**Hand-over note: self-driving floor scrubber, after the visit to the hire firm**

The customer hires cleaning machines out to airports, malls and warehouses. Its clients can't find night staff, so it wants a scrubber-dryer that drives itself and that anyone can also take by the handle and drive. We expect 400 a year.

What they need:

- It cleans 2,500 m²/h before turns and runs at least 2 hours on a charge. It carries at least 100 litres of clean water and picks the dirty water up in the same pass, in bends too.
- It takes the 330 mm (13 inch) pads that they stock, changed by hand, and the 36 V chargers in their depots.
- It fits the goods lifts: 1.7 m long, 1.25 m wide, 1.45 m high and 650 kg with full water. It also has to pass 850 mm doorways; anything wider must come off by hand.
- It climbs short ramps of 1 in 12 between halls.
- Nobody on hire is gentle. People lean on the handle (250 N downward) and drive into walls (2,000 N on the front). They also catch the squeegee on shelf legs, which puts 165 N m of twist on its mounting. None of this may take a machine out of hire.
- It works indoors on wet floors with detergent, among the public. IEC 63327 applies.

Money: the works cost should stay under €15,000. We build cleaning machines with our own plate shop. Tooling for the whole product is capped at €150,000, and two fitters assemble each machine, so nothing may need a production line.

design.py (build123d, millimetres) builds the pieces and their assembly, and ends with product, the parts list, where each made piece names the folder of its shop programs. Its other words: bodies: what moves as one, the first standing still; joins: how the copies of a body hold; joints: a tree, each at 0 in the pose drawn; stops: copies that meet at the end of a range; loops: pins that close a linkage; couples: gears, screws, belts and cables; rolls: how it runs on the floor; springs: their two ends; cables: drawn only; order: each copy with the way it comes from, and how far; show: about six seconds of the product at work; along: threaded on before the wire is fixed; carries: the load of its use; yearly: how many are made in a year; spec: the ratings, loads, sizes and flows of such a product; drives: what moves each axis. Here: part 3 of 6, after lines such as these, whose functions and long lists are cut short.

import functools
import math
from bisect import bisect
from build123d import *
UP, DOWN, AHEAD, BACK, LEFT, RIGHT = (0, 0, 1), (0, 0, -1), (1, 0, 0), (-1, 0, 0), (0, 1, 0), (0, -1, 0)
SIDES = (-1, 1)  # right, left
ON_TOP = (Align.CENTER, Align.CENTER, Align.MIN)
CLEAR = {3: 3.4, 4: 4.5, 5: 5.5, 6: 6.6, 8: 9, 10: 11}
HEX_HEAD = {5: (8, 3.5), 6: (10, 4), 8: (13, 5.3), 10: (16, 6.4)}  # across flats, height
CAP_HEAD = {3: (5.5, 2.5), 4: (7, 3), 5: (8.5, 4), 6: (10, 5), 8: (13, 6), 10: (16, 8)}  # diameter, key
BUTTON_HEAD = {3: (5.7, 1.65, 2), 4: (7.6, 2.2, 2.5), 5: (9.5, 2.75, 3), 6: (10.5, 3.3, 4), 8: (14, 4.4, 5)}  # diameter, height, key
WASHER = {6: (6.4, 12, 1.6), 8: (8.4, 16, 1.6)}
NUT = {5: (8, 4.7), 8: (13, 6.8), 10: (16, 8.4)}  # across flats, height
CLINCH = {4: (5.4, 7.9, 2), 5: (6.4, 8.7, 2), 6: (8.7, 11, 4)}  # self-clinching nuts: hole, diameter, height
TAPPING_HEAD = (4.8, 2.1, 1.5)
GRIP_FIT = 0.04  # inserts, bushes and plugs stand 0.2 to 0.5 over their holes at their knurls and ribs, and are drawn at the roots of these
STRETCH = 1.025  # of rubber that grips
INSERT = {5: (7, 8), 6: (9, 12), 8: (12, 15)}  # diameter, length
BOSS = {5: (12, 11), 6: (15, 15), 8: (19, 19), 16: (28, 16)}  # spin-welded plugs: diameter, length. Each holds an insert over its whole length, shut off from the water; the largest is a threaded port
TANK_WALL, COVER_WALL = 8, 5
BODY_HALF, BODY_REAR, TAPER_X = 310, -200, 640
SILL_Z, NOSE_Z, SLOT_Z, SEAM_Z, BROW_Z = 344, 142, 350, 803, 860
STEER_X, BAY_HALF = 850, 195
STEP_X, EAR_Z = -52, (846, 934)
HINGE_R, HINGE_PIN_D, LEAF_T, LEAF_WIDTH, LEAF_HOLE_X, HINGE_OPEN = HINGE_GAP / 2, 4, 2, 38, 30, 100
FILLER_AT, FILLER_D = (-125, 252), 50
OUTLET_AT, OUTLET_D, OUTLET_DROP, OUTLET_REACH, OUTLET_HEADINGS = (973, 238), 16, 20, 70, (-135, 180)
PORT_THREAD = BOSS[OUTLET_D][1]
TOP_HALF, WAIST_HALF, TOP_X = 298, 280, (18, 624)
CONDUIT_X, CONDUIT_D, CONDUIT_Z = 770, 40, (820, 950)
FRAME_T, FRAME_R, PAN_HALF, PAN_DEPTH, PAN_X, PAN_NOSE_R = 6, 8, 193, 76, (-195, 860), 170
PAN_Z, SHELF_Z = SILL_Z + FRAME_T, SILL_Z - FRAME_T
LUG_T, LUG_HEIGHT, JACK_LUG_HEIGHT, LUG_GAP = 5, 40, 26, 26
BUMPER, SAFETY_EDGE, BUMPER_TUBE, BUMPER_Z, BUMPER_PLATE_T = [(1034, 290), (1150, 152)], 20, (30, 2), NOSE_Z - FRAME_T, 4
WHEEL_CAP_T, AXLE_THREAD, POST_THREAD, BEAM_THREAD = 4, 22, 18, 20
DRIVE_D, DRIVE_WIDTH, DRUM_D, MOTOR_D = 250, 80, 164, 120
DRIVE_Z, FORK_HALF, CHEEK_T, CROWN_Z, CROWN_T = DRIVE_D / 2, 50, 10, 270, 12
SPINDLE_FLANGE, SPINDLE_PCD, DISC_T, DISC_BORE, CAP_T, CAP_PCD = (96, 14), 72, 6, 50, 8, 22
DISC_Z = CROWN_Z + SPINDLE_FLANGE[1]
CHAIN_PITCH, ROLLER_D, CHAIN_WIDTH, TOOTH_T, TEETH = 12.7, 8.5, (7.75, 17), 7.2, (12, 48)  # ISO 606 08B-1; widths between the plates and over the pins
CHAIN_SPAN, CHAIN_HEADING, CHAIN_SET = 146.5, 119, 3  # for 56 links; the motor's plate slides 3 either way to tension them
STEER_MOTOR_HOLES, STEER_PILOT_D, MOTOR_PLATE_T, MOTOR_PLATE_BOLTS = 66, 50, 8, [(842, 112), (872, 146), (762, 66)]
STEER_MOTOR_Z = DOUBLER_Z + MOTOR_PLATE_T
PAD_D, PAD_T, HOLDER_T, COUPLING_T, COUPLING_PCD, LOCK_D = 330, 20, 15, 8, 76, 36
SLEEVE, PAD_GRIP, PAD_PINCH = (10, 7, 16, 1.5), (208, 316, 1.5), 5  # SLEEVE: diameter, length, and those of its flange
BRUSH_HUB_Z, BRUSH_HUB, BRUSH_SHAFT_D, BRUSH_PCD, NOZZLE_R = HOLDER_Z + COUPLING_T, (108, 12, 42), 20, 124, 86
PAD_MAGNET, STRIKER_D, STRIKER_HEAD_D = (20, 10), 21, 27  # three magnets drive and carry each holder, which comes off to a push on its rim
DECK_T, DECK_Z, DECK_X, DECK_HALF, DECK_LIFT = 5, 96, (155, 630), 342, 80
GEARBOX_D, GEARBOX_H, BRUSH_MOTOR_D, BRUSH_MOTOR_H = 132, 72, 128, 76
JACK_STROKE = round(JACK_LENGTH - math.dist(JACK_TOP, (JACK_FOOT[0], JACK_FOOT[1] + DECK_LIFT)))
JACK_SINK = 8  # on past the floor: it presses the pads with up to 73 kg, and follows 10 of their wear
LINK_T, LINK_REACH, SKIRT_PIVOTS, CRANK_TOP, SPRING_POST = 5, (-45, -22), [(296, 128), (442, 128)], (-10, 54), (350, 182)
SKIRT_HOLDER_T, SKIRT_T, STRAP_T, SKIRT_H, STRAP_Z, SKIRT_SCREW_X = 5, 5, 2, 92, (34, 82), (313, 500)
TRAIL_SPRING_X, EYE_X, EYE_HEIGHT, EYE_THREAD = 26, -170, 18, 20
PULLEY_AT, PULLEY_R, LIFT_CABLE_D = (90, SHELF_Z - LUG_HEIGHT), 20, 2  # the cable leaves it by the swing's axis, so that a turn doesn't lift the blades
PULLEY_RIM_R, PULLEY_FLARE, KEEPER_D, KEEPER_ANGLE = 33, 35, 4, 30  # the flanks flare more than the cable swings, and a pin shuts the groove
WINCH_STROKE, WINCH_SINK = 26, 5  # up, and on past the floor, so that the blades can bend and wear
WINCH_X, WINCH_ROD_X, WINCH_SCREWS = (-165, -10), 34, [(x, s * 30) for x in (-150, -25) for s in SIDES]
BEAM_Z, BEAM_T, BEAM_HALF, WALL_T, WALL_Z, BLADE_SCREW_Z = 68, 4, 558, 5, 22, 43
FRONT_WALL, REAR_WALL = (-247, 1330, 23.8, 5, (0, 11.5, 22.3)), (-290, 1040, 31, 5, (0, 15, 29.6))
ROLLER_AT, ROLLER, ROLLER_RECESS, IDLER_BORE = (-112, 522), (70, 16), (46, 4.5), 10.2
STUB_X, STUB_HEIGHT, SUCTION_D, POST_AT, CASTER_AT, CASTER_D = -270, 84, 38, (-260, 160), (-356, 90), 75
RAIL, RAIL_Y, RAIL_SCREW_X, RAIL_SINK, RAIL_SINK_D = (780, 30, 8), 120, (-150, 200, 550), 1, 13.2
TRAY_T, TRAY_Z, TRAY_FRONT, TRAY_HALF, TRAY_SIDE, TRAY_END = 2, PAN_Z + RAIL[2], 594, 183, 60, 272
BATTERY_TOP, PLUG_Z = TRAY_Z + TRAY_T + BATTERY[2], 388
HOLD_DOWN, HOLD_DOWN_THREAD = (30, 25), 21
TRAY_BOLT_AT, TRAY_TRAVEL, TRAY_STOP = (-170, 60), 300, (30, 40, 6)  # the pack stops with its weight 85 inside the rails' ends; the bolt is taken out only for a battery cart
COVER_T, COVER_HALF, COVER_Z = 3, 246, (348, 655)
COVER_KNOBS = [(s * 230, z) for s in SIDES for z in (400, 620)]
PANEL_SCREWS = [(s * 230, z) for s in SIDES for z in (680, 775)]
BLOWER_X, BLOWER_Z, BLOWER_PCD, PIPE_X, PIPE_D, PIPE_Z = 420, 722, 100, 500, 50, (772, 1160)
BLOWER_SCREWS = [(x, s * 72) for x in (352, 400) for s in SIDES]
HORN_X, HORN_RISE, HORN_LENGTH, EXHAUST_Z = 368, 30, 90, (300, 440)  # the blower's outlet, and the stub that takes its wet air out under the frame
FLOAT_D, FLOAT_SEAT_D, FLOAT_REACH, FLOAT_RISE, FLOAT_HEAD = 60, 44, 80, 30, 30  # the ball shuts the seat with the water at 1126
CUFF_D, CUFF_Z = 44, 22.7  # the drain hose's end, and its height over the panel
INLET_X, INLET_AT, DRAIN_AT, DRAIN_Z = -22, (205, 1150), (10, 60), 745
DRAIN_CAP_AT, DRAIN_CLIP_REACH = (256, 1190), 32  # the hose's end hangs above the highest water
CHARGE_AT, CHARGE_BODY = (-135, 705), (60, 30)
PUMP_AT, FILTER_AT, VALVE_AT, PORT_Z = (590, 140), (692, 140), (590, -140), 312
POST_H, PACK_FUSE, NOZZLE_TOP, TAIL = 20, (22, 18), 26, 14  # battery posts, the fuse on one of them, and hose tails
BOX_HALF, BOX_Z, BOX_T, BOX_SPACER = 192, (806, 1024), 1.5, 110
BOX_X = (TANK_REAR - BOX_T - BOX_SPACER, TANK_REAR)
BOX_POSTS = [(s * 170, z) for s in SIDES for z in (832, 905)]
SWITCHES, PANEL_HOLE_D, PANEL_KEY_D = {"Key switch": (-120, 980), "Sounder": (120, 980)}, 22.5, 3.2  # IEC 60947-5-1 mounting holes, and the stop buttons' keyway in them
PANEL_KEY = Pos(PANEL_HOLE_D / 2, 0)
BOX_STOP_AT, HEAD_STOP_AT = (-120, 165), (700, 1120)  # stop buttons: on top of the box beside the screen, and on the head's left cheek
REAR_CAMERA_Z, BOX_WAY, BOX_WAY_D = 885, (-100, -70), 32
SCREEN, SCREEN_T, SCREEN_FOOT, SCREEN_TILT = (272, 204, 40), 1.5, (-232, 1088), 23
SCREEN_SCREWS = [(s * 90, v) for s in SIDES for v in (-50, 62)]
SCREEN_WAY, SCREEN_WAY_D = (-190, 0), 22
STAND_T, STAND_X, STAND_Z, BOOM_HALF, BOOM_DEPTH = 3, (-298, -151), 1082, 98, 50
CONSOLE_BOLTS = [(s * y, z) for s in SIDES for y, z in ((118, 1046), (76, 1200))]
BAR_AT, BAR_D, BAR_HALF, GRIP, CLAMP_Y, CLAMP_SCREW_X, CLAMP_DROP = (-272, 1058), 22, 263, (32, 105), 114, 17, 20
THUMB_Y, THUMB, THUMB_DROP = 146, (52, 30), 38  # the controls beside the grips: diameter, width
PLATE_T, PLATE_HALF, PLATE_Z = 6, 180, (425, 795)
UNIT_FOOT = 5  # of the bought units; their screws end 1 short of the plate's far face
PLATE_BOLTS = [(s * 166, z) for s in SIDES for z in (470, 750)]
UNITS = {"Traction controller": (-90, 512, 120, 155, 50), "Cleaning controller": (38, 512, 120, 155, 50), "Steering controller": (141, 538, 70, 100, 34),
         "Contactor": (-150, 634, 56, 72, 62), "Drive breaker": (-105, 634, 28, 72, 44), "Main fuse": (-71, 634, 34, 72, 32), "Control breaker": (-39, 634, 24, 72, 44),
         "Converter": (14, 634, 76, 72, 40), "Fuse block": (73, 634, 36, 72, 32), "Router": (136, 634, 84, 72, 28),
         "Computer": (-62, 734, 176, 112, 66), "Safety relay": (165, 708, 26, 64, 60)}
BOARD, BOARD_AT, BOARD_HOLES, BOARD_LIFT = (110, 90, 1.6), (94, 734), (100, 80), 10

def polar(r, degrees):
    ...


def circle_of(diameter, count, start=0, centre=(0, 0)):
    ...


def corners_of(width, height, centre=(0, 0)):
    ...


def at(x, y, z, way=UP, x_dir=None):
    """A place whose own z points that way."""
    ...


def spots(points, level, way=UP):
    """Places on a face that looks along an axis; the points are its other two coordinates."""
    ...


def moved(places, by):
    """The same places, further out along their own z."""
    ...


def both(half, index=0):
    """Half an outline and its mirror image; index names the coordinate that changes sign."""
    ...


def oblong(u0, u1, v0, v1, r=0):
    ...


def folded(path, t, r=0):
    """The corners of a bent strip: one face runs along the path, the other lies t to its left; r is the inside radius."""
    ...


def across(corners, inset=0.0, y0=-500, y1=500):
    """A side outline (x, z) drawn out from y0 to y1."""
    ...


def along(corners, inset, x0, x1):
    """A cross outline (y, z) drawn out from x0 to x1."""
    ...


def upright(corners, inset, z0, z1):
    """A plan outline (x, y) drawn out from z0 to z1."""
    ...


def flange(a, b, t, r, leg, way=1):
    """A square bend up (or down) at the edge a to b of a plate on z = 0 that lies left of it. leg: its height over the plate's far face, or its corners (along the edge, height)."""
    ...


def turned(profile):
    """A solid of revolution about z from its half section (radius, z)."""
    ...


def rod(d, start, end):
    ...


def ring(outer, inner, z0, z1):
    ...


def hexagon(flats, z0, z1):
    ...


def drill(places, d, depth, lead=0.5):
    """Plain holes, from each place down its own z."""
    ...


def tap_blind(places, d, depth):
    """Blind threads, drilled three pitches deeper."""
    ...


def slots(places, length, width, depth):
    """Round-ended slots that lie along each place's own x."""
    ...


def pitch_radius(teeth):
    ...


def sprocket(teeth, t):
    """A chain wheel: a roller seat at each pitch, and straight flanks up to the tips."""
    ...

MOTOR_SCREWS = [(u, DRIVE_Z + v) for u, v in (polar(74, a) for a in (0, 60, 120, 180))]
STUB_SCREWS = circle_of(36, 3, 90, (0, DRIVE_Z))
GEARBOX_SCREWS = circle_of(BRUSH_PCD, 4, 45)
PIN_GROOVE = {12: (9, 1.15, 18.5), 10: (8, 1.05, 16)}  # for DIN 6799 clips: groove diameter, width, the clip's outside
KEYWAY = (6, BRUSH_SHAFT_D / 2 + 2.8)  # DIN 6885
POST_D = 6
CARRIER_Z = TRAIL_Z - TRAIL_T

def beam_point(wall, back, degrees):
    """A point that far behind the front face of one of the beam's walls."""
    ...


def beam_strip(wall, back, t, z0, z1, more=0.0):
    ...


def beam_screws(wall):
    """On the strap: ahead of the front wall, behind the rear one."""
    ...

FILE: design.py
def make_beam_plate():
    (rx, ry), reach = ROLLER_AT, lambda wall, back: math.degrees(math.asin(BEAM_HALF / (wall[1] + back)))
    ahead, behind = -FRONT_WALL[3] - STRAP_T, WALL_T + REAR_WALL[3] + STRAP_T
    with BuildPart() as part:
        with BuildSketch():
            with BuildLine():
                front = ThreePointArc(*(beam_point(FRONT_WALL, ahead, s * reach(FRONT_WALL, ahead)) for s in (-1, 0, 1)))
                rear = ThreePointArc(*(beam_point(REAR_WALL, behind, s * reach(REAR_WALL, behind)) for s in (-1, 0, 1)))
                Line(front @ 0, rear @ 0)
                Line(front @ 1, rear @ 1)
            make_face()
            with Locations((rx, ry), (rx, -ry)):
                Circle(24)
        extrude(amount=BEAM_T, dir=UP)
        drill([at(STUB_X, 0, BEAM_T)], SUCTION_D - 3, BEAM_T)
        drill(spots([(rx, s * ry) for s in SIDES], BEAM_T), 8, BEAM_T)
    return part.part


def make_beam_wall(wall):
    with BuildPart() as part:
        add(beam_strip(wall, 0, WALL_T, WALL_Z, BEAM_Z - BEAM_T))
        drill(moved(beam_screws(wall), -STRAP_T - wall[3]), 5, WALL_T + 0.5)
    return part.part


def make_front_wall():
    return make_beam_wall(FRONT_WALL)


def make_rear_wall():
    return make_beam_wall(REAR_WALL)


def make_front_blade():
    t = FRONT_WALL[3]
    with BuildPart() as part:
        add(beam_strip(FRONT_WALL, -t, t, 0, BEAM_Z - BEAM_T - 1))
        drill(moved(beam_screws(FRONT_WALL), -STRAP_T), CLEAR[5], t + 0.5)
        for a in range(-18, 19, 6):  # notches let the water in
            add(Pos(*beam_point(FRONT_WALL, 0, a)) * Rot(0, 0, -a) * upright(oblong(-2, t + 2, -4, 4), 0, -1, 10), mode=Mode.SUBTRACT)
    return part.part


def make_rear_blade():
    with BuildPart() as part:
        add(beam_strip(REAR_WALL, WALL_T, REAR_WALL[3], 0, BEAM_Z - BEAM_T - 1, 1))
        drill(moved(beam_screws(REAR_WALL), -STRAP_T), CLEAR[5], REAR_WALL[3] + 0.5)
    return part.part


def make_blade_strap(wall, back):
    with BuildPart() as part:
        add(beam_strip(wall, back, STRAP_T, BLADE_SCREW_Z - 14, BLADE_SCREW_Z + 14))
        drill(beam_screws(wall), CLEAR[5], STRAP_T + 0.5)
    return part.part


def make_front_strap():
    return make_blade_strap(FRONT_WALL, -FRONT_WALL[3] - STRAP_T)


def make_rear_strap():
    return make_blade_strap(REAR_WALL, WALL_T + REAR_WALL[3])


def make_suction_stub():
    return make_pipe(*PIPES["Suction stub"])


def beam_post_profile():
    h = CARRIER_Z - BEAM_Z
    return [(0, 0), (9.5, 0), (10, 0.5), (10, h - 0.5), (9.5, h), (0, h)]


def make_beam_post():
    with BuildPart() as part:
        add(turned(beam_post_profile()))
        tap_blind([at(0, 0, CARRIER_Z - BEAM_Z)], 10, BEAM_THREAD)
    return part.part


def roller_profile():
    r, h, well, floor = ROLLER[0] / 2, ROLLER[1], ROLLER_RECESS[0] / 2, ROLLER[1] - ROLLER_RECESS[1]
    return [(IDLER_BORE / 2, 0), (r - 3, 0), (r, 3), (r, h - 3), (r - 3, h), (well, h), (well, floor), (IDLER_BORE / 2, floor)]


def make_roller():
    with BuildPart() as part:
        add(turned(roller_profile()))
    return part.part


def pulley_groove():
    """Radius and half width of the groove, at its rim and at its root."""
    root, half = PULLEY_R - LIFT_CABLE_D / 2, LIFT_CABLE_D / 2 + 0.2
    return [(PULLEY_RIM_R, half + (PULLEY_RIM_R - root) * math.tan(math.radians(PULLEY_FLARE))), (root, half)]


def pulley_profile():
    half = LUG_GAP / 2 - 0.5
    return both([(IDLER_BORE / 2, half), (PULLEY_RIM_R, half), *pulley_groove()], 1)[::-1]


def make_pulley():
    with BuildPart() as part:
        add(turned(pulley_profile()))
    return part.part


# ================================================================ batteries, water and air
HOLD_DOWN_Z = BATTERY_TOP + HOLD_DOWN[1] / 2
HOLD_DOWN_ENDS = [at(BODY_REAR, 0, HOLD_DOWN_Z, BACK), at(TRAY_FRONT, 0, HOLD_DOWN_Z, AHEAD)]
CHARGE_SCREWS = [(CHARGE_AT[0] + s * 39, CHARGE_AT[1]) for s in SIDES]
TRAY_PLUG_SCREWS = [(s * 38, PLUG_Z) for s in SIDES]
BLOWER_HOLES = circle_of(BLOWER_PCD, 4, 45, (0, BLOWER_Z))


def make_battery_rail():
    long, wide, high = RAIL
    with BuildPart() as part:
        Box(long, wide, high, align=ON_TOP)
        with Locations(*((x - RAIL_SCREW_X[1], 0, high) for x in RAIL_SCREW_X)):
            CounterSinkHole(CLEAR[5] / 2, RAIL_SINK_D / 2, counter_sink_angle=90)
    return part.part


def make_battery_tray():
    bend = 2 * TRAY_T
    half, front = TRAY_HALF - bend, TRAY_FRONT + TRAY_T - bend
    with BuildPart() as part:
        add(upright(both([(BODY_REAR, half), (front - 6, half), (front - 6, half - 6), (front, half - 6)], 1), 0, 0, TRAY_T))
        add(flange((BODY_REAR, -half), (front - 6, -half), TRAY_T, TRAY_T, TRAY_SIDE))
        add(flange((front - 6, half), (BODY_REAR, half), TRAY_T, TRAY_T, TRAY_SIDE))
        add(flange((front, 6 - half), (front, half - 6), TRAY_T, TRAY_T, [(2 * half - 12, TRAY_SIDE), (half + 34, TRAY_END, 10), (half - 46, TRAY_END, 10), (0, TRAY_SIDE)]))
        drill(spots([(0, HOLD_DOWN_Z - TRAY_Z)], TRAY_FRONT + TRAY_T, AHEAD), CLEAR[6], TRAY_T)
        drill(spots([(y, z - TRAY_Z) for y, z in TRAY_PLUG_SCREWS], TRAY_FRONT + TRAY_T, AHEAD), CLEAR[4], TRAY_T)
    return part.part


def make_battery_cover():
    with BuildPart() as part:
        add(along(oblong(-COVER_HALF, COVER_HALF, *COVER_Z, 12), 0, -COVER_T, 0))
        drill(spots(COVER_KNOBS, 0, AHEAD), CLEAR[8], COVER_T)
        drill(spots([(0, HOLD_DOWN_Z)], 0, AHEAD), CLEAR[6], COVER_T)
        slots(spots([(s * 100, COVER_Z[1] - 30) for s in SIDES], 0, AHEAD), 110, 26, COVER_T)  # hand holds
    return part.part


def make_hold_down():
    """A bar of insulating laminate, as it lies between the two rows of posts."""
    with BuildPart() as part:
        add(along(oblong(-HOLD_DOWN[0] / 2, HOLD_DOWN[0] / 2, BATTERY_TOP, BATTERY_TOP + HOLD_DOWN[1]), 0, BODY_REAR, TRAY_FRONT))
        tap_blind(HOLD_DOWN_ENDS, 6, HOLD_DOWN_THREAD)
    return part.part


def make_tray_stop():
    with BuildPart() as part:
        add(upright(oblong(0, TRAY_STOP[0], -TRAY_STOP[1] / 2, TRAY_STOP[1] / 2, 3), 0, -TRAY_STOP[2], 0))
    return part.part


def make_rear_panel():
    z0, half, bend, (y, z), (wide, high) = COVER_Z[1] + 3, BAY_HALF - 2, 4, CHARGE_AT, CHARGE_BODY
    with BuildPart() as part:
        add(across(folded([(BODY_REAR, z0), (BODY_REAR, SEAM_Z - 2), (STEP_X, SEAM_Z - 2)], 2, 2), 0, -half, half))
        add(along(oblong(-COVER_HALF, COVER_HALF, z0, SEAM_Z - bend - 6, 10), 0, BODY_REAR - 2, BODY_REAR))
        drill(spots(PANEL_SCREWS, BODY_REAR, AHEAD), CLEAR[6], 2)
        drill(spots([(DRAIN_AT[1], DRAIN_Z)], BODY_REAR, AHEAD), 48, 2)
        add(along(oblong(y - wide / 2, y + wide / 2, z - high / 2, z + high / 2, 4), -0.5, BODY_REAR - 3, BODY_REAR + 1), mode=Mode.SUBTRACT)
        drill(spots(CHARGE_SCREWS, BODY_REAR, AHEAD), CLEAR[4], 2)
        slots(spots([(u, v) for u in (-30, 140) for v in range(690, 771, 16)], BODY_REAR, AHEAD), 48, 6, 2)  # they air the batteries and the blower's motor
        drill([at(*BOX_WAY, SEAM_Z)], BOX_WAY_D, 2)
    return part.part


def make_blower_bracket():
    """The blower's inlet rises into the open slot, with its elbow on."""
    half = PIPE_D / 2 + 1
    with BuildPart() as part:
        add(across(folded([(BLOWER_SCREWS[0][0] - 16, SEAM_Z), (BLOWER_X + 3, SEAM_Z), (BLOWER_X + 3, BLOWER_Z - 66)], -3, 3), 0, -88, 88))
        drill(spots(BLOWER_SCREWS, SEAM_Z), CLEAR[6], 3)
        drill(spots([(0, BLOWER_Z)], BLOWER_X + 3, AHEAD), 2 * half, 3)
        add(along(oblong(-half, half, BLOWER_Z - 70, BLOWER_Z), 0, BLOWER_X, BLOWER_X + 3), mode=Mode.SUBTRACT)
        drill(spots(BLOWER_HOLES, BLOWER_X + 3, AHEAD), CLEAR[5], 3)
    return part.part


def make_pipe(d, wall, length):
    with BuildPart() as part:
        add(ring(d, d - 2 * wall, 0, length))
    return part.part


PIPES = {"Standpipe": (PIPE_D, 3, PIPE_Z[1] - PIPE_Z[0]), "Conduit": (CONDUIT_D, 3, CONDUIT_Z[1] - CONDUIT_Z[0]), "Inlet pipe": (SUCTION_D, 3, 100), "Silencer": (SUCTION_D + 24, 12, 70),
         "Exhaust stub": (SUCTION_D, 1.5, EXHAUST_Z[1] - EXHAUST_Z[0]), "Suction stub": (SUCTION_D, 1.5, STUB_HEIGHT), "Handlebar": (BAR_D, 2, 2 * BAR_HALF)}  # diameter, wall, length


def make_standpipe():
    return make_pipe(*PIPES["Standpipe"])


def make_conduit():
    return make_pipe(*PIPES["Conduit"])


def make_inlet_pipe():
    return make_pipe(*PIPES["Inlet pipe"])


def make_exhaust_stub():
    return make_pipe(*PIPES["Exhaust stub"])


def make_silencer():
    return make_pipe(*PIPES["Silencer"])


# ================================================================ controls
SCREEN_PLACE = at(SCREEN_FOOT[0], 0, SCREEN_FOOT[1], (-polar(1, SCREEN_TILT)[0], 0, polar(1, SCREEN_TILT)[1]), RIGHT) * Pos(0, SCREEN[1] / 2)
CLAMP_SCREWS = [(BAR_AT[0] + t * CLAMP_SCREW_X, s * CLAMP_Y) for s in SIDES for t in SIDES]
REAR_CAMERA_SCREWS = [(s * 18, REAR_CAMERA_Z) for s in SIDES]
BOARD_SCREWS = corners_of(*BOARD_HOLES, BOARD_AT)


def unit_screws(width, height):
    return corners_of(width - 16, height - 12) if width > 60 else [(0, s * (height / 2 - 6)) for s in SIDES]


UNIT_SCREWS = [(y + u, z + v) for y, z, width, height, _ in UNITS.values() for u, v in unit_screws(width, height)]


def add_tray(width, height, depth, t):
    """A pan on z = 0 with four walls that all but meet at the corners."""
    u, v, gap = width / 2 - 2 * t, height / 2 - 2 * t, 1.5 * t
    add(upright(both(both([(u, v - gap), (u - gap, v - gap), (u - gap, v)])[::-1], 1), 0, 0, t))
    for a, b in (((gap - u, -v), (u - gap, -v)), ((u, gap - v), (u, v - gap)), ((u - gap, v), (gap - u, v)), ((-u, v - gap), (-u, gap - v))):
        long, wing = math.dist(a, b), gap + t - 0.3
        add(flange(a, b, t, t, [(long, 3 * t), (long + wing, 3 * t), (long + wing, depth), (-wing, depth), (-wing, 3 * t), (0, 3 * t)]))

def make_screen_housing():
    with BuildPart() as part:
        add_tray(*SCREEN, SCREEN_T)
        drill(spots(SCREEN_SCREWS, SCREEN_T), CLEAR[4], SCREEN_T)
        drill([at(0, -20, SCREEN_T)], 30, SCREEN_T)
    return part.part


def make_screen_stand():
    """Its front wall lies on z = 0: own x to the right, own y up."""
    bend, (s, c) = 2 * STAND_T, polar(1, 90 - SCREEN_TILT)
    half, low, high = SCREEN[0] / 2 - 4 - bend, STAND_Z + bend, 1226
    depth = lambda z: STAND_X[1] - SCREEN_FOOT[0] - (z - SCREEN_FOOT[1]) * s / c
    z0 = low + 5
    with BuildPart() as part:
        add(upright(both([(half - 5, low), (half - 5, z0), (half, z0), (half, high), (half - 5, high), (half - 5, 1262, 4)]), 0, 0, STAND_T))
        add(flange((half, z0), (half, high), STAND_T, STAND_T, [(high - z0, depth(high)), (0, depth(z0))]))
        add(flange((-half, high), (-half, z0), STAND_T, STAND_T, [(high - z0, depth(z0)), (0, depth(high))]))
        long = STAND_X[1] - STAND_X[0]
        add(flange((5 - half, low), (half - 5, low), STAND_T, STAND_T, [(2 * half - 10, 40), (2 * half - 2, 60), (2 * half - 2, long, 8), (-8, long, 8), (-8, 60), (0, 40)]))
        drill(spots([(-y, STAND_X[1] - x) for x, y in CLAMP_SCREWS], STAND_Z, RIGHT), CLINCH[5][0], STAND_T)
        drill(spots([(0, STAND_X[1] - SCREEN_WAY[0])], STAND_Z, RIGHT), SCREEN_WAY_D, STAND_T)
        for u, v in SCREEN_SCREWS:  # the driver's way to the screen's screws
            p = (SCREEN_PLACE * Pos(u, v)).position
            slots([at(u, p.Z - (STAND_X[1] - p.X) * s / c, STAND_T, UP, LEFT)], 22, 14, STAND_T)
        slots(spots([(u, z) for u in (-40, 0, 40) for z in range(1190, 1251, 12)], STAND_T), 30, 5, STAND_T)
    return part.part


def make_screen_boom():
    with BuildPart() as part:
        add(along(folded(both([(-BOOM_HALF, -BOOM_DEPTH), (-BOOM_HALF, 0)]), -STAND_T, STAND_T), 0, STAND_X[0], TOP_X[0] - FRAME_T))
        add(across([(STAND_X[0], 0), (STAND_X[0], -BOOM_DEPTH, 20), (TOP_X[0], -BOOM_DEPTH), (TOP_X[0], 0)]), mode=Mode.INTERSECT)
        drill([at(BAR_AT[0], BOOM_HALF, BAR_AT[1] - STAND_Z, LEFT)], BAR_D + 2, 2 * BOOM_HALF)
        drill([at(*SCREEN_WAY, 0)], SCREEN_WAY_D, STAND_T)
    return part.part


def make_boom_foot():
    (wide, _), (narrow, top) = CONSOLE_BOLTS[2:]
    with BuildPart() as part:
        add(along(both([(wide + 16, STAND_Z - BOOM_DEPTH - 6, 10), (wide + 16, STAND_Z, 40), (narrow + 16, top + 16, 10)]), 0, -FRAME_T, 0))
        drill(spots(CONSOLE_BOLTS, 0, AHEAD), CLEAR[8], FRAME_T)
    return part.part


def make_handlebar():
    return make_pipe(*PIPES["Handlebar"])


BOX_MID = sum(BOX_Z) / 2


def make_switch_box():
    """Own x to the right, own y up, open toward the rear."""
    height = BOX_Z[1] - BOX_Z[0]
    with BuildPart() as part:
        add_tray(2 * BOX_HALF, height, BOX_X[1] - BOX_X[0], BOX_T)
        drill(spots([(-y, z - BOX_MID) for y, z in BOX_POSTS], BOX_T), CLEAR[6], BOX_T)
        drill([at(-BOX_WAY[1], -height / 2, BOX_X[1] - BOX_WAY[0], RIGHT), at(0, height / 2, BOX_X[1] - BOX_WAY[0], LEFT)], BOX_WAY_D, BOX_T)
        stop = at(-BOX_STOP_AT[1], height / 2, BOX_X[1] - BOX_STOP_AT[0], LEFT, DOWN)
        drill([stop], PANEL_HOLE_D, BOX_T)
        drill([stop * PANEL_KEY], PANEL_KEY_D, BOX_T)
    return part.part


def make_switch_panel():
    with BuildPart() as part:
        add(along(oblong(-BOX_HALF, BOX_HALF, *BOX_Z, 4), 0, -3, 0))
        drill(spots(BOX_POSTS, 0, AHEAD), CLEAR[6], 3)
        drill(spots(SWITCHES.values(), 0, AHEAD), PANEL_HOLE_D, 3)
        drill(spots(REAR_CAMERA_SCREWS, 0, AHEAD), CLEAR[3], 3)
        drill(spots([(0, REAR_CAMERA_Z)], 0, AHEAD), 14, 3)
    return part.part


def make_electronics_plate():
    with BuildPart() as part:
        add(along(oblong(-PLATE_HALF, PLATE_HALF, *PLATE_Z, 6), 0, 0, PLATE_T))
        drill(spots(PLATE_BOLTS, PLATE_T, AHEAD), CLEAR[6], PLATE_T)
        drill(spots(UNIT_SCREWS, PLATE_T, AHEAD), 4, PLATE_T)
        drill(spots(BOARD_SCREWS, PLATE_T, AHEAD), 3, PLATE_T)
    return part.part


def make_interface_board():
    with BuildPart() as part:
        Box(*BOARD, align=ON_TOP)
        drill(spots(corners_of(*BOARD_HOLES), BOARD[2]), 3.2, BOARD[2])
    return part.part


# ================================================================ standard parts
def socket(key, top):
    add(hexagon(key, top - 0.55 * key, top + 1), mode=Mode.SUBTRACT)


@functools.cache
def make_standard(name):
    """A screw, nut, washer, clip or magnet by its standard and size."""
    kind, size = name.split()
    d, length = [*map(float, size.lstrip("M").split("x")), 0][:2]
    with BuildPart() as part:
        if kind == "ISO4017":
            add([hexagon(HEX_HEAD[d][0], 0, HEX_HEAD[d][1]), rod(d, (0, 0, 0), (0, 0, -length))])
        elif kind == "ISO4762":
            add(turned([(0, -length), (d / 2, -length), (d / 2, 0), (CAP_HEAD[d][0] / 2, 0), (CAP_HEAD[d][0] / 2, d), (0, d)]))
            socket(CAP_HEAD[d][1], d)
        elif kind in ("ISO7380", "TAPPING"):
            head, high, key = BUTTON_HEAD[d] if kind == "ISO7380" else TAPPING_HEAD
            add(turned([(0, -length), (d / 2, -length), (d / 2, 0), (head / 2, 0), (head / 2, 0.3 * high), (0.33 * head, high), (0, high)]))
            socket(key, high)
        elif kind == "ISO10642":
            add(turned([(0, -length), (d / 2, -length), (d / 2, -0.62 * d), (1.12 * d, 0), (0, 0)]))
            socket(0.6 * d, 0)
        elif kind == "ISO4026":
            add(rod(d, (0, 0, 0), (0, 0, -length)))
            socket(d / 2, 0)
        elif kind == "ISO7089":
            add(ring(WASHER[d][1], WASHER[d][0], 0, WASHER[d][2]))
        elif kind in ("ISO4032", "ISO7040"):
            add(hexagon(NUT[d][0], 0, NUT[d][1]))
            drill([at(0, 0, NUT[d][1])], d, NUT[d][1])
            if kind == "ISO7040":
                add(ring(0.94 * NUT[d][0], d, NUT[d][1], NUT[d][1] + 0.3 * d))
        elif kind == "CLINCH":
            add([ring(CLINCH[d][0], d, -0.9, 0), ring(CLINCH[d][1], d, 0, CLINCH[d][2])])
        elif kind == "DIN6799":
            _, groove, outside = next(g for g in PIN_GROOVE.values() if g[0] == d)
            add(ring(outside, d, 0, groove - 0.05))
            add(upright([(0, -0.42 * d), (outside, -0.5 * d), (outside, 0.5 * d), (0, 0.42 * d)], 0, -1, 2), mode=Mode.SUBTRACT)
        else:  # a disc magnet
            Cylinder(d / 2, length, align=ON_TOP)
    return part.part


def make_turned(*profile):
    """The outside of a round bought part, from its half section."""
    with BuildPart() as part:
        add(turned(profile))
    return part.part


def make_insert(m):
    d, length = INSERT[m]
    return make_turned(*oblong(m / 2, d / 2 + GRIP_FIT / 2, -length, 0))


def make_boss(m):
    """It is spun into its hole until it lies flush; what stands over the hole melts into the seam."""
    d, length = BOSS[m][0] + GRIP_FIT, BOSS[m][1]
    if m not in INSERT:
        return make_turned(*oblong(m / 2, d / 2, -length, 0))
    bore, depth = INSERT[m][0], INSERT[m][1] + 1
    return make_turned((bore / 2, 0), (d / 2, 0), (d / 2, 2 - length), (d / 2 - 2, -length), (0, -length), (0, -depth), (bore / 2, -depth))


def make_bearing_ring(bearing, outer):
    bore, inner, outside, width = bearing
    return make_turned(*(oblong(inner / 2 + 0.1, outside / 2 + 0.005, 0, width) if outer else oblong(bore / 2, inner / 2, 0, width)))


def make_bush(bore, length):
    """A flanged polymer bush; its flange stands on z = 0."""
    r, wall, rim = bore / 2 + 0.02, bore / 2 + 1 + GRIP_FIT / 2, bore * 0.625 + 2.5
    return make_turned((r, 1), (rim, 1), (rim, 0), (wall, 0), (wall, -length), (r, -length))


def make_shoulder_screw(d, shoulder, m, thread):
    """The shoulder's end bears on z = 0."""
    r, head = d / 2 - 0.02, d * 0.8
    with BuildPart() as part:
        add(turned([(0, -thread), (m / 2, -thread), (m / 2, 0), (r, 0), (r, shoulder), (head, shoulder), (head, shoulder + 0.65 * d), (0, shoulder + 0.65 * d)]))
        socket(d / 2, shoulder + 0.65 * d)
    return part.part


def make_star_knob(m, length, d):
    with BuildPart() as part:
        add(turned([(0, -length), (m / 2, -length), (m / 2, 0), (0.22 * d, 0), (0.22 * d, 0.28 * d), (d / 2, 0.36 * d), (d / 2, 0.6 * d, 0.1 * d), (0, 0.6 * d)]))
        drill(spots(circle_of(1.12 * d, 5), 0.6 * d), d / 3, 0.6 * d)
    return part.part


def make_hex_spacer(m, length, stud):
    with BuildPart() as part:
        add([hexagon(1.7 * m, 0, length), rod(m, (0, 0, 0), (0, 0, -stud))])
        drill([at(0, 0, length)], m, 2.3 * m)
    return part.part


def make_stud_disc(t):
    return make_turned((0, -8), (2.5, -8), (2.5, 0), (12.5, 0), (12.5, t), (0, t))


def make_spring_post():
    r = POST_D / 2
    return make_turned((0, -LINK_T), (2.5, -LINK_T), (2.5, 0), (r, 0), (r, 24), (r + 1.5, 24), (r + 1.5, 26), (0, 26))


def make_coupling_sleeve():
    """Its end bears on z = 0, so that the bolt clamps steel and the rubber is squeezed by an eighth."""
    d, length, rim, t = SLEEVE
    return make_turned((3.2, 0), (d / 2, 0), (d / 2, length), (rim / 2, length), (rim / 2, length + t), (3.2, length + t))


def make_grip():
    (d, length), bore = GRIP, BAR_D / 2 / STRETCH
    return make_turned((0, 0), (bore, 0), (bore, 4 - length), (d / 2 + 2, 4 - length), (d / 2 + 2, 10 - length), (d / 2 - 1, 12 - length), (d / 2 - 1, -14), (d / 2 + 1, -10), (d / 2 + 1, 4, 3), (0, 4))


def make_thumb_control():
    """A slit housing that is clamped on the bar, which lies along y. Its sprung rocker is drawn fixed"""
    d, wide = THUMB
    with BuildPart() as part:
        add(Rot(90, 0, 0) * turned([(0, -wide / 2), (d / 2, -wide / 2, 6), (d / 2, wide / 2, 6), (0, wide / 2)]))
        add([upright(oblong(-16, 16, 3 - wide / 2, wide / 2 - 3, 6), 0, -THUMB_DROP, 0), across(oblong(-d / 2 - 9, -d / 2 + 8, -18, 12, 7), 0, -7, 7)])
        drill([at(0, wide / 2, 0, LEFT)], BAR_D, wide)
        add(upright(oblong(0, d, -wide, wide), 0, -0.75, 0.75), mode=Mode.SUBTRACT)
        add(rod(4, (d / 2 - 8, 0, -5), (d / 2 - 8, 0, 5)))
    return part.part


def make_grommet(hole, sheet):
    """Its upper lip bears on z = 0."""
    r = hole / 2
    groove, low = r + 0.2, -sheet
    return make_turned((r - 2.5, 1.2), (r + 3, 1.2), (r + 3, 0), (groove, 0), (groove, low), (r + 1, low), (r, low - 1.2), (r - 2.5, low - 1.2))


def make_hinge_pin(length):
    return make_turned(*oblong(0, HINGE_PIN_D / 2 + 0.01, -length / 2, length / 2))


# ================================================================ bought drives
def make_drive_case():
    """Hub gearbox, motor, brake and encoder; the axle lies along y. The lever that lifts the brake for pushing is drawn fixed"""
    r, half = DRUM_D / 2, DRIVE_WIDTH / 2 + 2
    with BuildPart() as part:
        add(Rot(-90, 0, 0) * turned([(0, -FORK_HALF), (30, -FORK_HALF), (30, -half), (r + 4, -half), (r + 4, 1.5 - half), (r, 1.5 - half), (r, half - 1.5), (r + 4, half - 1.5),
                                     (r + 4, FORK_HALF), (MOTOR_D / 2, FORK_HALF), (MOTOR_D / 2, 125, 6), (45, 125), (45, 150, 6), (0, 150)]))
        add(Rot(0, 45, 0) * across(oblong(30, 84, -7, 7, 6), 0, 132, 138))
        for places, m, depth in DRIVE_THREADS:
            drill(places, m, depth)
    return part.part


DRIVE_THREADS = [(spots([(x, z - DRIVE_Z) for x, z in MOTOR_SCREWS], FORK_HALF, LEFT), 8, 18), (spots([(x, z - DRIVE_Z) for x, z in STUB_SCREWS], -FORK_HALF, RIGHT), 10, 24)]


def make_drive_wheel():
    half = DRIVE_WIDTH / 2
    with BuildPart() as part:
        add(Rot(-90, 0, 0) * turned([(DRUM_D / 2 + 0.1, -half), (DRIVE_D / 2, -half, 10), (DRIVE_D / 2, half, 10), (DRUM_D / 2 + 0.1, half)]))
    return part.part


PINION_HUB, STEER_SHAFT_D, STEER_MOTOR_TOP = (34, 26), 16, 182
STEER_NOSE = DISC_Z + PINION_HUB[1] + 6 - STEER_MOTOR_Z


def make_steering_motor():
    with BuildPart() as part:
        add(upright(oblong(-42, 42, -42, 42, 8), 0, 0, 9))
        add(turned([(0, STEER_NOSE), (STEER_PILOT_D / 2, STEER_NOSE), (STEER_PILOT_D / 2, 0), (36, 0), (36, 82), (33, 82), (33, STEER_MOTOR_TOP, 5), (0, STEER_MOTOR_TOP)]))
        drill(spots(corners_of(STEER_MOTOR_HOLES, STEER_MOTOR_HOLES), 9), CLEAR[6], 9)
        drill([at(0, 0, STEER_NOSE, DOWN)], 20.1, 30)
    return part.part


def keyed_shaft(d, collar, length, key):
    """A motor's shaft with its key; the collar that the hub bears on is at z = length."""
    add(turned([(0, 0), (d / 2 - 0.5, 0), (d / 2 - 0.01, 0.5), (d / 2 - 0.01, length), (collar / 2, length), (collar / 2, length + 35.9), (0, length + 35.9)]))
    add(upright(oblong(0, d / 2 + 0.4 * key, -key / 2, key / 2), 0, 3, length - 3))


def make_steering_shaft():
    with BuildPart() as part:
        keyed_shaft(STEER_SHAFT_D, 20, PINION_HUB[1], 5)
    return part.part


PINION_THREAD = at(-PINION_HUB[0] / 2, 0, 17, BACK)


def make_pinion():
    with BuildPart() as part:
        add([Pos(0, 0, DISC_T - TOOTH_T) * sprocket(TEETH[0], TOOTH_T), rod(PINION_HUB[0], (0, 0, 0), (0, 0, PINION_HUB[1]))])
        drill([at(0, 0, PINION_HUB[1])], STEER_SHAFT_D, PINION_HUB[1] + TOOTH_T)
        add(upright(oblong(0, STEER_SHAFT_D / 2 + 2.3, -2.5, 2.5), 0, -TOOTH_T, PINION_HUB[1]), mode=Mode.SUBTRACT)
        drill([PINION_THREAD], 6, 12)
    return part.part


def make_chain():
    """Side plates all round, as thick as their pins stand out, and the rollers of the two free runs. It hangs on the teeth; the pinion lies on own x."""
    small, large = (pitch_radius(t) for t in TEETH)
    wrap = math.degrees(math.acos((large - small) / CHAIN_SPAN))

    def loop(out):
        a, b = (Vector(*polar(large + out, wrap)), Vector(CHAIN_SPAN, 0) + Vector(*polar(small + out, wrap)))
        flip = lambda p: Vector(p.X, -p.Y)
        return Face(Wire([Edge.make_line(a, b), Edge.make_three_point_arc(b, (CHAIN_SPAN + small + out, 0), flip(b)), Edge.make_line(flip(b), flip(a)),
                          Edge.make_three_point_arc(flip(a), (-large - out, 0), a)])), a, b

    (_, a, b), low, side = loop(0), DISC_T - CHAIN_WIDTH[0], (CHAIN_WIDTH[1] - CHAIN_WIDTH[0]) / 2
    with BuildPart() as part:
        for z in (low - side, DISC_T):
            add(Solid.extrude((Pos(0, 0, z) * (loop(5.9)[0] - loop(-5.9)[0])).face(), (0, 0, side)))
        for p in (a + (b - a).normalized() * CHAIN_PITCH * k for k in range(4, 8)):
            add([rod(ROLLER_D, (p.X, s * p.Y, low), (p.X, s * p.Y, DISC_T)) for s in SIDES])
    return part.part


def make_brush_gearbox():
    r = GEARBOX_D / 2
    with BuildPart() as part:
        add(turned([(13.05, -DECK_T), (24, -DECK_T), (24, 0), (r + 4, 0), (r + 4, 16), (r - 2, 18), (r - 2, 30), (r, 32), (r, GEARBOX_H - 12), (r - 4, GEARBOX_H - 10), (r - 4, GEARBOX_H),
                    (0, GEARBOX_H), (0, 25), (13.05, 25)]))
        drill(spots(GEARBOX_SCREWS, 0, DOWN), 8, 14)
    return part.part


def make_brush_motor():
    r = BRUSH_MOTOR_D / 2
    with BuildPart() as part:
        add(turned([(0, 0), (r + 2, 0), (r + 2, 8), (r, 8), (r, BRUSH_MOTOR_H - 22), (r + 2, BRUSH_MOTOR_H - 22), (r + 2, BRUSH_MOTOR_H - 4, 5), (26, BRUSH_MOTOR_H - 4), (24, BRUSH_MOTOR_H), (0, BRUSH_MOTOR_H)]))
        add([rod(10, (u, v, 60), (u, v, BRUSH_MOTOR_H - 1)) for u, v in circle_of(2 * r - 22, 4, 45)])
    return part.part


def make_brush_shaft():
    with BuildPart() as part:
        keyed_shaft(BRUSH_SHAFT_D, 26, BRUSH_HUB[2] - 0.5, KEYWAY[0])
        drill([at(0, 0, 0, DOWN)], 8, 20)
    return part.part


def make_pad():
    """As its lock pinches it round the hole."""
    return make_turned((52, 0), (PAD_D / 2, 0), (PAD_D / 2, PAD_T), (42, PAD_T), (42, PAD_T - PAD_PINCH), (52, PAD_T - PAD_PINCH))


def make_pad_grip():
    """A facing whose spikes drive the pad; it hangs from z = 0."""
    inner, outer, t = PAD_GRIP
    with BuildPart() as part:
        add(ring(outer, inner, -t, 0))
        add([Pos(u, v) * turned([(0, 0), (2, 0), (2, -t), (0.5, -t - 3), (0, -t - 3)]) for d in (inner + 24, outer - 24) for u, v in circle_of(d, 16)])
    return part.part


def make_pad_magnet():
    (d, high) = PAD_MAGNET
    return make_turned((3, 0), (d / 2, 0), (d / 2, 1 - high), (d / 2 - 1, -high), (0, -high), (0, 1 - high), (3, 1 - high))


def make_pad_lock():
    """Its slit neck snaps through the holder, whichever way the brush turns; the barb's sloping back lets go to a hand's pull."""
    r, low = LOCK_D / 2 - 0.2, -PAD_PINCH - 3
    with BuildPart() as part:
        add(turned([(r - 2, -3), (r - 2, HOLDER_T + 4), (r - 0.6, HOLDER_T + 4), (r + 0.9, HOLDER_T + 0.7), (r, HOLDER_T - 0.2), (r, 0), (41.8, 0), (41.8, -PAD_PINCH),
                    (51.5, -PAD_PINCH), (51.5, low), (34, low), (34, -3)]))
        add([Rot(0, 0, a) * upright(oblong(-r - 2, r + 2, -1.5, 1.5), 0, 1, HOLDER_T + 4) for a in (0, 60, 120)], mode=Mode.SUBTRACT)
    return part.part


def actuator_bore(nose, stroke, rod_d):
    """The rod's guide at the nose, and the room behind it in which the rod's nut runs."""
    drill([at(0, 0, nose)], rod_d + 0.1, 20)
    drill([at(0, 0, nose - 14)], rod_d + 6.1, stroke + 10, 0)


def make_actuator_rod(nose, sink, tip, rod_d, eye, width):
    nut = nose - 14 - sink
    with BuildPart() as part:
        add(turned([(0, nut - 10), (rod_d / 2 + 3, nut - 10), (rod_d / 2 + 3, nut), (rod_d / 2, nut), (rod_d / 2, tip - eye + 2), (0, tip - eye + 2)]))
        add(rod(2 * eye, (0, -width / 2, tip), (0, width / 2, tip)))
        drill([at(0, width / 2, tip, LEFT)], eye - 1.9, width)
    return part.part


JACK_NOSE, WINCH_NOSE, WINCH_Z = 200, WINCH_X[1] - WINCH_X[0], PULLEY_AT[1] + PULLEY_R


def make_jack_case():
    """The deck's actuator lies along z from its eye."""
    half = LUG_GAP / 2 - 0.5
    with BuildPart() as part:
        add(across(oblong(-12, 12, -12, 40, 12), 0, -half, half))
        add(upright(oblong(-24, 24, -24, 76, 22), 0, 30, 72))
        add([rod(38, (0, 0, 72), (0, 0, JACK_NOSE)), rod(46, (0, 52, 72), (0, 52, 160))])
        drill([at(0, half, 0, LEFT)], 10.1, 2 * half)
        actuator_bore(JACK_NOSE, JACK_STROKE + JACK_SINK, 20)
    return part.part


def make_winch_case():
    """The squeegee's actuator lies along z, its foot toward x."""
    high = SHELF_Z - WINCH_Z
    with BuildPart() as part:
        add(upright(oblong(-18, high, -18, 18, 5), 0, 0, WINCH_NOSE))
        add(upright(oblong(high - 5, high, -38, 38), 0, 4, WINCH_NOSE - 4))
        add([upright(oblong(-56, 0, -18, 18, 16), 0, 0, 30), rod(36, (-38, 0, 30), (-38, 0, 95))])
        drill([at(high, y, x - WINCH_X[0], AHEAD) for x, y in WINCH_SCREWS], CLEAR[5], 5)
        actuator_bore(WINCH_NOSE, WINCH_STROKE + WINCH_SINK, 14)
    return part.part


def make_eye_bolt():
    with BuildPart() as part:
        add(turned([(0, -EYE_THREAD), (4, -EYE_THREAD), (4, 0), (10, 0), (8, 7), (0, 7)]))
        add(Pos(0, 0, EYE_HEIGHT) * Rot(90, 0, 0) * Solid.make_torus(14, 4))
    return part.part


CASTER_TOP = CASTER_D + 12


def make_caster_fork():
    z = CASTER_D / 2
    with BuildPart() as part:
        add(along(folded([(-15, z - 10), (-15, CASTER_TOP), (15, CASTER_TOP), (15, z - 10)], -2, 3), 0, -20, 20))
        add(across(both([(9, z - 10, 6), (20, CASTER_TOP - 8), (20, CASTER_TOP)])), mode=Mode.INTERSECT)
        add([rod(8, (0, -18, z), (0, 18, z)), rod(10, (0, 0, CASTER_TOP), (0, 0, CASTER_TOP + 42))])
    return part.part


def make_caster_wheel():
    return make_turned((4.05, -12.5), (12, -12.5), (12, -11), (CASTER_D / 2, -11, 6), (CASTER_D / 2, 11, 6), (12, 11), (12, 12.5), (4.05, 12.5))


def make_bar_clamp(upper):
    """Half of a DIN 3015 clamp; the bar lies along y."""
    z0, z1 = (0.5, STAND_Z - BAR_AT[1]) if upper else (-CLAMP_DROP, -0.5)
    with BuildPart() as part:
        add(upright(oblong(-CLAMP_SCREW_X - 7, CLAMP_SCREW_X + 7, -15, 15, 6), 0, z0, z1))
        drill([at(0, 15, 0, LEFT)], BAR_D, 30)
        drill(spots([(s * CLAMP_SCREW_X, 0) for s in SIDES], z1), CLEAR[5], z1 - z0)
    return part.part


def make_tube_plug():
    side, wall = BUMPER_TUBE
    section = oblong(-side / 2, side / 2, -side / 2, side / 2, 2 * wall)
    with BuildPart() as part:
        add([upright(section, 0, 0, 3), upright(section, wall - GRIP_FIT / 2, -14, 0)])
    return part.part


def make_safety_edge():
    """A hollow rubber strip with a contact in it, made up to the bumper's angles; it is drawn solid"""
    with BuildPart() as part:
        add(upright(folded(both(BUMPER, 1), -SAFETY_EDGE), 0, BUMPER_Z - BUMPER_TUBE[0], BUMPER_Z))
        front = part.faces().sort_by(Axis.X)[-1]
        fillet(front.edges().filter_by(Axis.Y), 12)
    return part.part


# ================================================================ bought water and air parts
HORN = at(*polar(53, HORN_RISE - 90), HORN_X - BLOWER_X, (*polar(1, HORN_RISE), 0), UP)  # on the blower, at the root of its outlet


def make_blower():
    """Three fan stages behind the inlet, which looks along z, their tangential outlet, and the motor behind them, which has its own cooling air."""
    with BuildPart() as part:
        add(turned([(PIPE_D / 2 - 2, -10), (PIPE_D / 2 - 2, 35), (PIPE_D / 2, 35), (PIPE_D / 2, 0), (72, 0, 6), (72, -75, 6), (46, -75), (46, -165, 10), (0, -165), (0, -10)]))
        add(HORN * rod(SUCTION_D, (0, 0, 10), (0, 0, HORN_LENGTH)))
        drill(moved([HORN], HORN_LENGTH), SUCTION_D - 3, 30)
        drill(BLOWER_THREADS, 5, 10)
    return part.part


BLOWER_THREADS = spots([(y, z - BLOWER_Z) for y, z in BLOWER_HOLES], 0)


def bent_pipe(d, bore, drop, reach, r):
    """An elbow: up its own z, then along its own x."""
    path = Wire([Edge.make_line((0, 0, 0), (0, 0, drop - r)), Edge.make_tangent_arc((0, 0, drop - r), UP, (r, 0, drop)), Edge.make_line((r, 0, drop), (reach, 0, drop))])
    return Solid.sweep(Face(Wire.make_circle(d / 2), [Wire.make_circle(bore / 2)]), path)


ELBOW_TOP, ELBOW_END = SEAM_Z - 6, BLOWER_X + 10


def make_blower_elbow():
    with BuildPart() as part:
        add(bent_pipe(PIPE_D + 8, PIPE_D / STRETCH, ELBOW_TOP - BLOWER_Z, PIPE_X - ELBOW_END, 40))
    return part.part


def make_hose_clamp(pipe=PIPE_D):
    r = pipe / 2 + 4
    with BuildPart() as part:
        add([ring(2 * r + 1.6, 2 * r, -4.5, 4.5), rod(8, (r + 4.4, -11, 0), (r + 4.4, 11, 0))])
    return part.part


def make_drain_elbow():
    with BuildPart() as part:
        add(bent_pipe(SUCTION_D - 6, SUCTION_D - 12, SEAM_Z - DRAIN_Z, 70, 30))
        add(turned([(SUCTION_D / 2 - 6, -TANK_WALL), (SUCTION_D / 2, -TANK_WALL), (SUCTION_D / 2, 0), (28, 0), (28, 5), (SUCTION_D / 2 - 6, 5)]))
    return part.part


def make_drain_cap():
    """The drain hose's end with its bung; it lies along y."""
    with BuildPart() as part:
        add([rod(CUFF_D, (0, -36, CUFF_Z), (0, 24, CUFF_Z)), rod(CUFF_D + 1, (0, -52, CUFF_Z), (0, -36, CUFF_Z))])
    return part.part


def make_drain_clip():
    """A spring clip on a tab: the hose's end is pulled out of it by hand."""
    bore = CUFF_D - 0.4
    with BuildPart() as part:
        add([rod(bore + 1.6, (0, -10, CUFF_Z), (0, 10, CUFF_Z)), upright(oblong(-DRAIN_CLIP_REACH - 10, 8, -10, 10, 3), 0, 0, 0.8)])
        drill([at(0, 10, CUFF_Z, LEFT)], bore, 20)
        add(upright(oblong(-17, 17, -11, 11), 0, CUFF_Z, 2 * CUFF_Z), mode=Mode.SUBTRACT)
        drill([at(-DRAIN_CLIP_REACH, 0, 0.8)], CLEAR[5], 0.8)
    return part.part


def make_filler_cap():
    r = FILLER_D / 2 * STRETCH
    return make_turned((r - 4, -14), (r - 1, -14), (r + 0.8, -TANK_WALL - 2), (r, -TANK_WALL - 1), (r, 0), (r + 8, 0), (r + 8, 14, 4), (0, 14), (0, 8), (r - 4, 8))


def make_strainer(d, length, pipe):
    """A slotted cup whose slit neck is clamped on a pipe's end, which stops at z = 0."""
    r = pipe / 2
    with BuildPart() as part:
        add(turned([(r, -14), (r + 4, -14), (r + 4, 0), (d / 2, 0), (d / 2, length), (0, length), (0, length - 2), (d / 2 - 2, length - 2), (d / 2 - 2, 2), (r - 3, 2), (r - 3, 0), (r, 0)]))
        slots([at(*polar(d / 2, a), length / 2, (*polar(1, a), 0), UP) for a in range(0, 360, 45)], length - 18, 6, 3)
        add(upright(oblong(-1, 1, -r - 5, r + 5), 0, -14, -2), mode=Mode.SUBTRACT)
    return part.part


FLOAT_Z = -math.sqrt(FLOAT_D ** 2 - FLOAT_SEAT_D ** 2) / 2 - FLOAT_RISE  # of the ball at rest, under its seat


def make_float_cage():
    """A return bend whose slit neck is clamped on the standpipe. Its seat looks down, at z = 0."""
    r, cage, low = PIPE_D / 2, FLOAT_D / 2 + 3.5, FLOAT_Z - FLOAT_D / 2
    plan = oblong(-FLOAT_REACH - cage - 2, cage + 2, -cage - 2, cage + 2, cage + 2)
    with BuildPart() as part:
        add([upright(plan, 0, 0, FLOAT_HEAD), ring(PIPE_D + 8, PIPE_D, -14, 0)])
        add(upright(plan, 2, 2, FLOAT_HEAD - 2), mode=Mode.SUBTRACT)
        add(upright(oblong(-1, 1, -r - 5, r + 5), 0, -14, -2), mode=Mode.SUBTRACT)
        add(Pos(-FLOAT_REACH, 0) * turned([(0, low), (cage - 3, low), (cage - 3, 0), (cage, 0), (cage, low - 2), (0, low - 2)]))
        drill(spots([(0, 0), (-FLOAT_REACH, 0)], 2), FLOAT_SEAT_D, 2)
        slots([Pos(-FLOAT_REACH, 0) * at(*polar(cage, a), low / 2, (*polar(1, a), 0), UP) for a in range(30, 360, 60)], -low - 6, 22, 7)
    return part.part


def make_float_ball():
    with BuildPart() as part:
        Sphere(FLOAT_D / 2)
    return part.part


def make_hose_elbow(reach):
    """An M16 x 1.5 swivel elbow with a hose tail; it seals on the boss's face."""
    with BuildPart() as part:
        add([rod(OUTLET_D, (0, 0, -PORT_THREAD), (0, 0, 0)), hexagon(20, 0, 7), rod(18, (0, 0, 7), (0, 0, OUTLET_DROP + 9.5))])
        add(at(0, 0, OUTLET_DROP, AHEAD) * turned([(0, 0), (8, 0), (8, reach - 30), (10.5, reach - 30), (10.5, reach - 16), (6.5, reach - 16), (6.5, reach), (0, reach)]))
        drill([at(0, 0, -PORT_THREAD, DOWN)], 10, PORT_THREAD + OUTLET_DROP + 6)
        drill([at(reach, 0, OUTLET_DROP, AHEAD)], 9, reach)
    return part.part


def make_shut_off_cock():
    # It shuts the tank while the filter is cleaned. Its ball and lever are drawn open and fixed
    x = OUTLET_REACH - 23
    with BuildPart() as part:
        add(make_hose_elbow(OUTLET_REACH))
        add([rod(8, (x, 8, OUTLET_DROP), (x, 20, OUTLET_DROP)), across(oblong(x - 30, x + 6, OUTLET_DROP - 5, OUTLET_DROP + 5, 4), 0, 18, 22)])
    return part.part


def make_nozzle():
    with BuildPart() as part:
        add([rod(10, (0, 0, -15), (0, 0, 0)), hexagon(16, 0, 6), rod(8, (0, 0, 6), (0, 0, NOZZLE_TOP))])
        drill([at(0, 0, NOZZLE_TOP)], 5, NOZZLE_TOP + 15)
    return part.part


def make_level_switch():
    with BuildPart() as part:
        add([hexagon(22, 0, 7), turned([(0, 0), (OUTLET_D / 2, 0), (OUTLET_D / 2, -PORT_THREAD), (5, -PORT_THREAD), (5, -24), (6.5, -24), (6.5, -62), (0, -62)])])
    return part.part


def make_p_clip(d, reach, m):
    r = d / 2 + 0.2
    with BuildPart() as part:
        add([rod(2 * r + 2, (-reach, -6, r + 1.1), (-reach, 6, r + 1.1)), upright(oblong(-reach, 6, -6, 6, 2), 0, 0, 1)])
        drill([at(-reach, 6, r + 1.1, LEFT)], 2 * r, 12)
        drill([at(0, 0, 1)], CLEAR[m], 1)
    return part.part


def make_flow_unit(centre, screws, body, tails, tail_d=12):
    """Pump, filter or valve: it hangs from z = 0 by its foot, with a hose tail behind; those in front are lines from its port, by their corners."""
    (long, wide, deep), holes = body, [(x - centre[0], y - centre[1]) for x, y in screws]
    xs, ys, port = [x for x, _ in holes], [y for _, y in holes], PORT_Z - SILL_Z
    with BuildPart() as part:
        add(upright(oblong(min(*xs, -12) - 7, max(*xs, 12) + 7, min(ys) - 7, max(ys) + 7, 6), 0, -UNIT_FOOT, 0))
        add(upright(oblong(-long / 2, long / 2, -wide / 2, wide / 2, 8), 0, port - 14, -UNIT_FOOT))
        add(turned([(0, port), (wide / 2 - 1, port), (wide / 2 - 1, -deep, 6), (0, -deep)]))
        for share, mode in ((1, Mode.ADD), (2 / 3, Mode.SUBTRACT)):
            for d, line in ((12 * share, [(-long - TAIL, 0, 0), tails[0][0]]), *((tail_d * share, tail) for tail in tails)):
                points = [Vector(long / 2, 0, port) + Vector(p) for p in line]
                add([rod(d, a, b) for a, b in zip(points, points[1:])], mode=mode)
                for corner in points[1:-1]:
                    add(upright(oblong(corner.X - d / 2 - 0.5, corner.X + d / 2 + 0.5, corner.Y - d / 2 - 0.5, corner.Y + d / 2 + 0.5), 0, corner.Z - d / 2 - 0.5, corner.Z + d / 2 + 0.5), mode=mode)
        drill(spots(holes, 0), CLEAR[5], UNIT_FOOT)
    return part.part


FILTER_INLET, VALVE_OUTLETS = (8, 0, -24), [(TAIL, s * 14, 0) for s in SIDES]
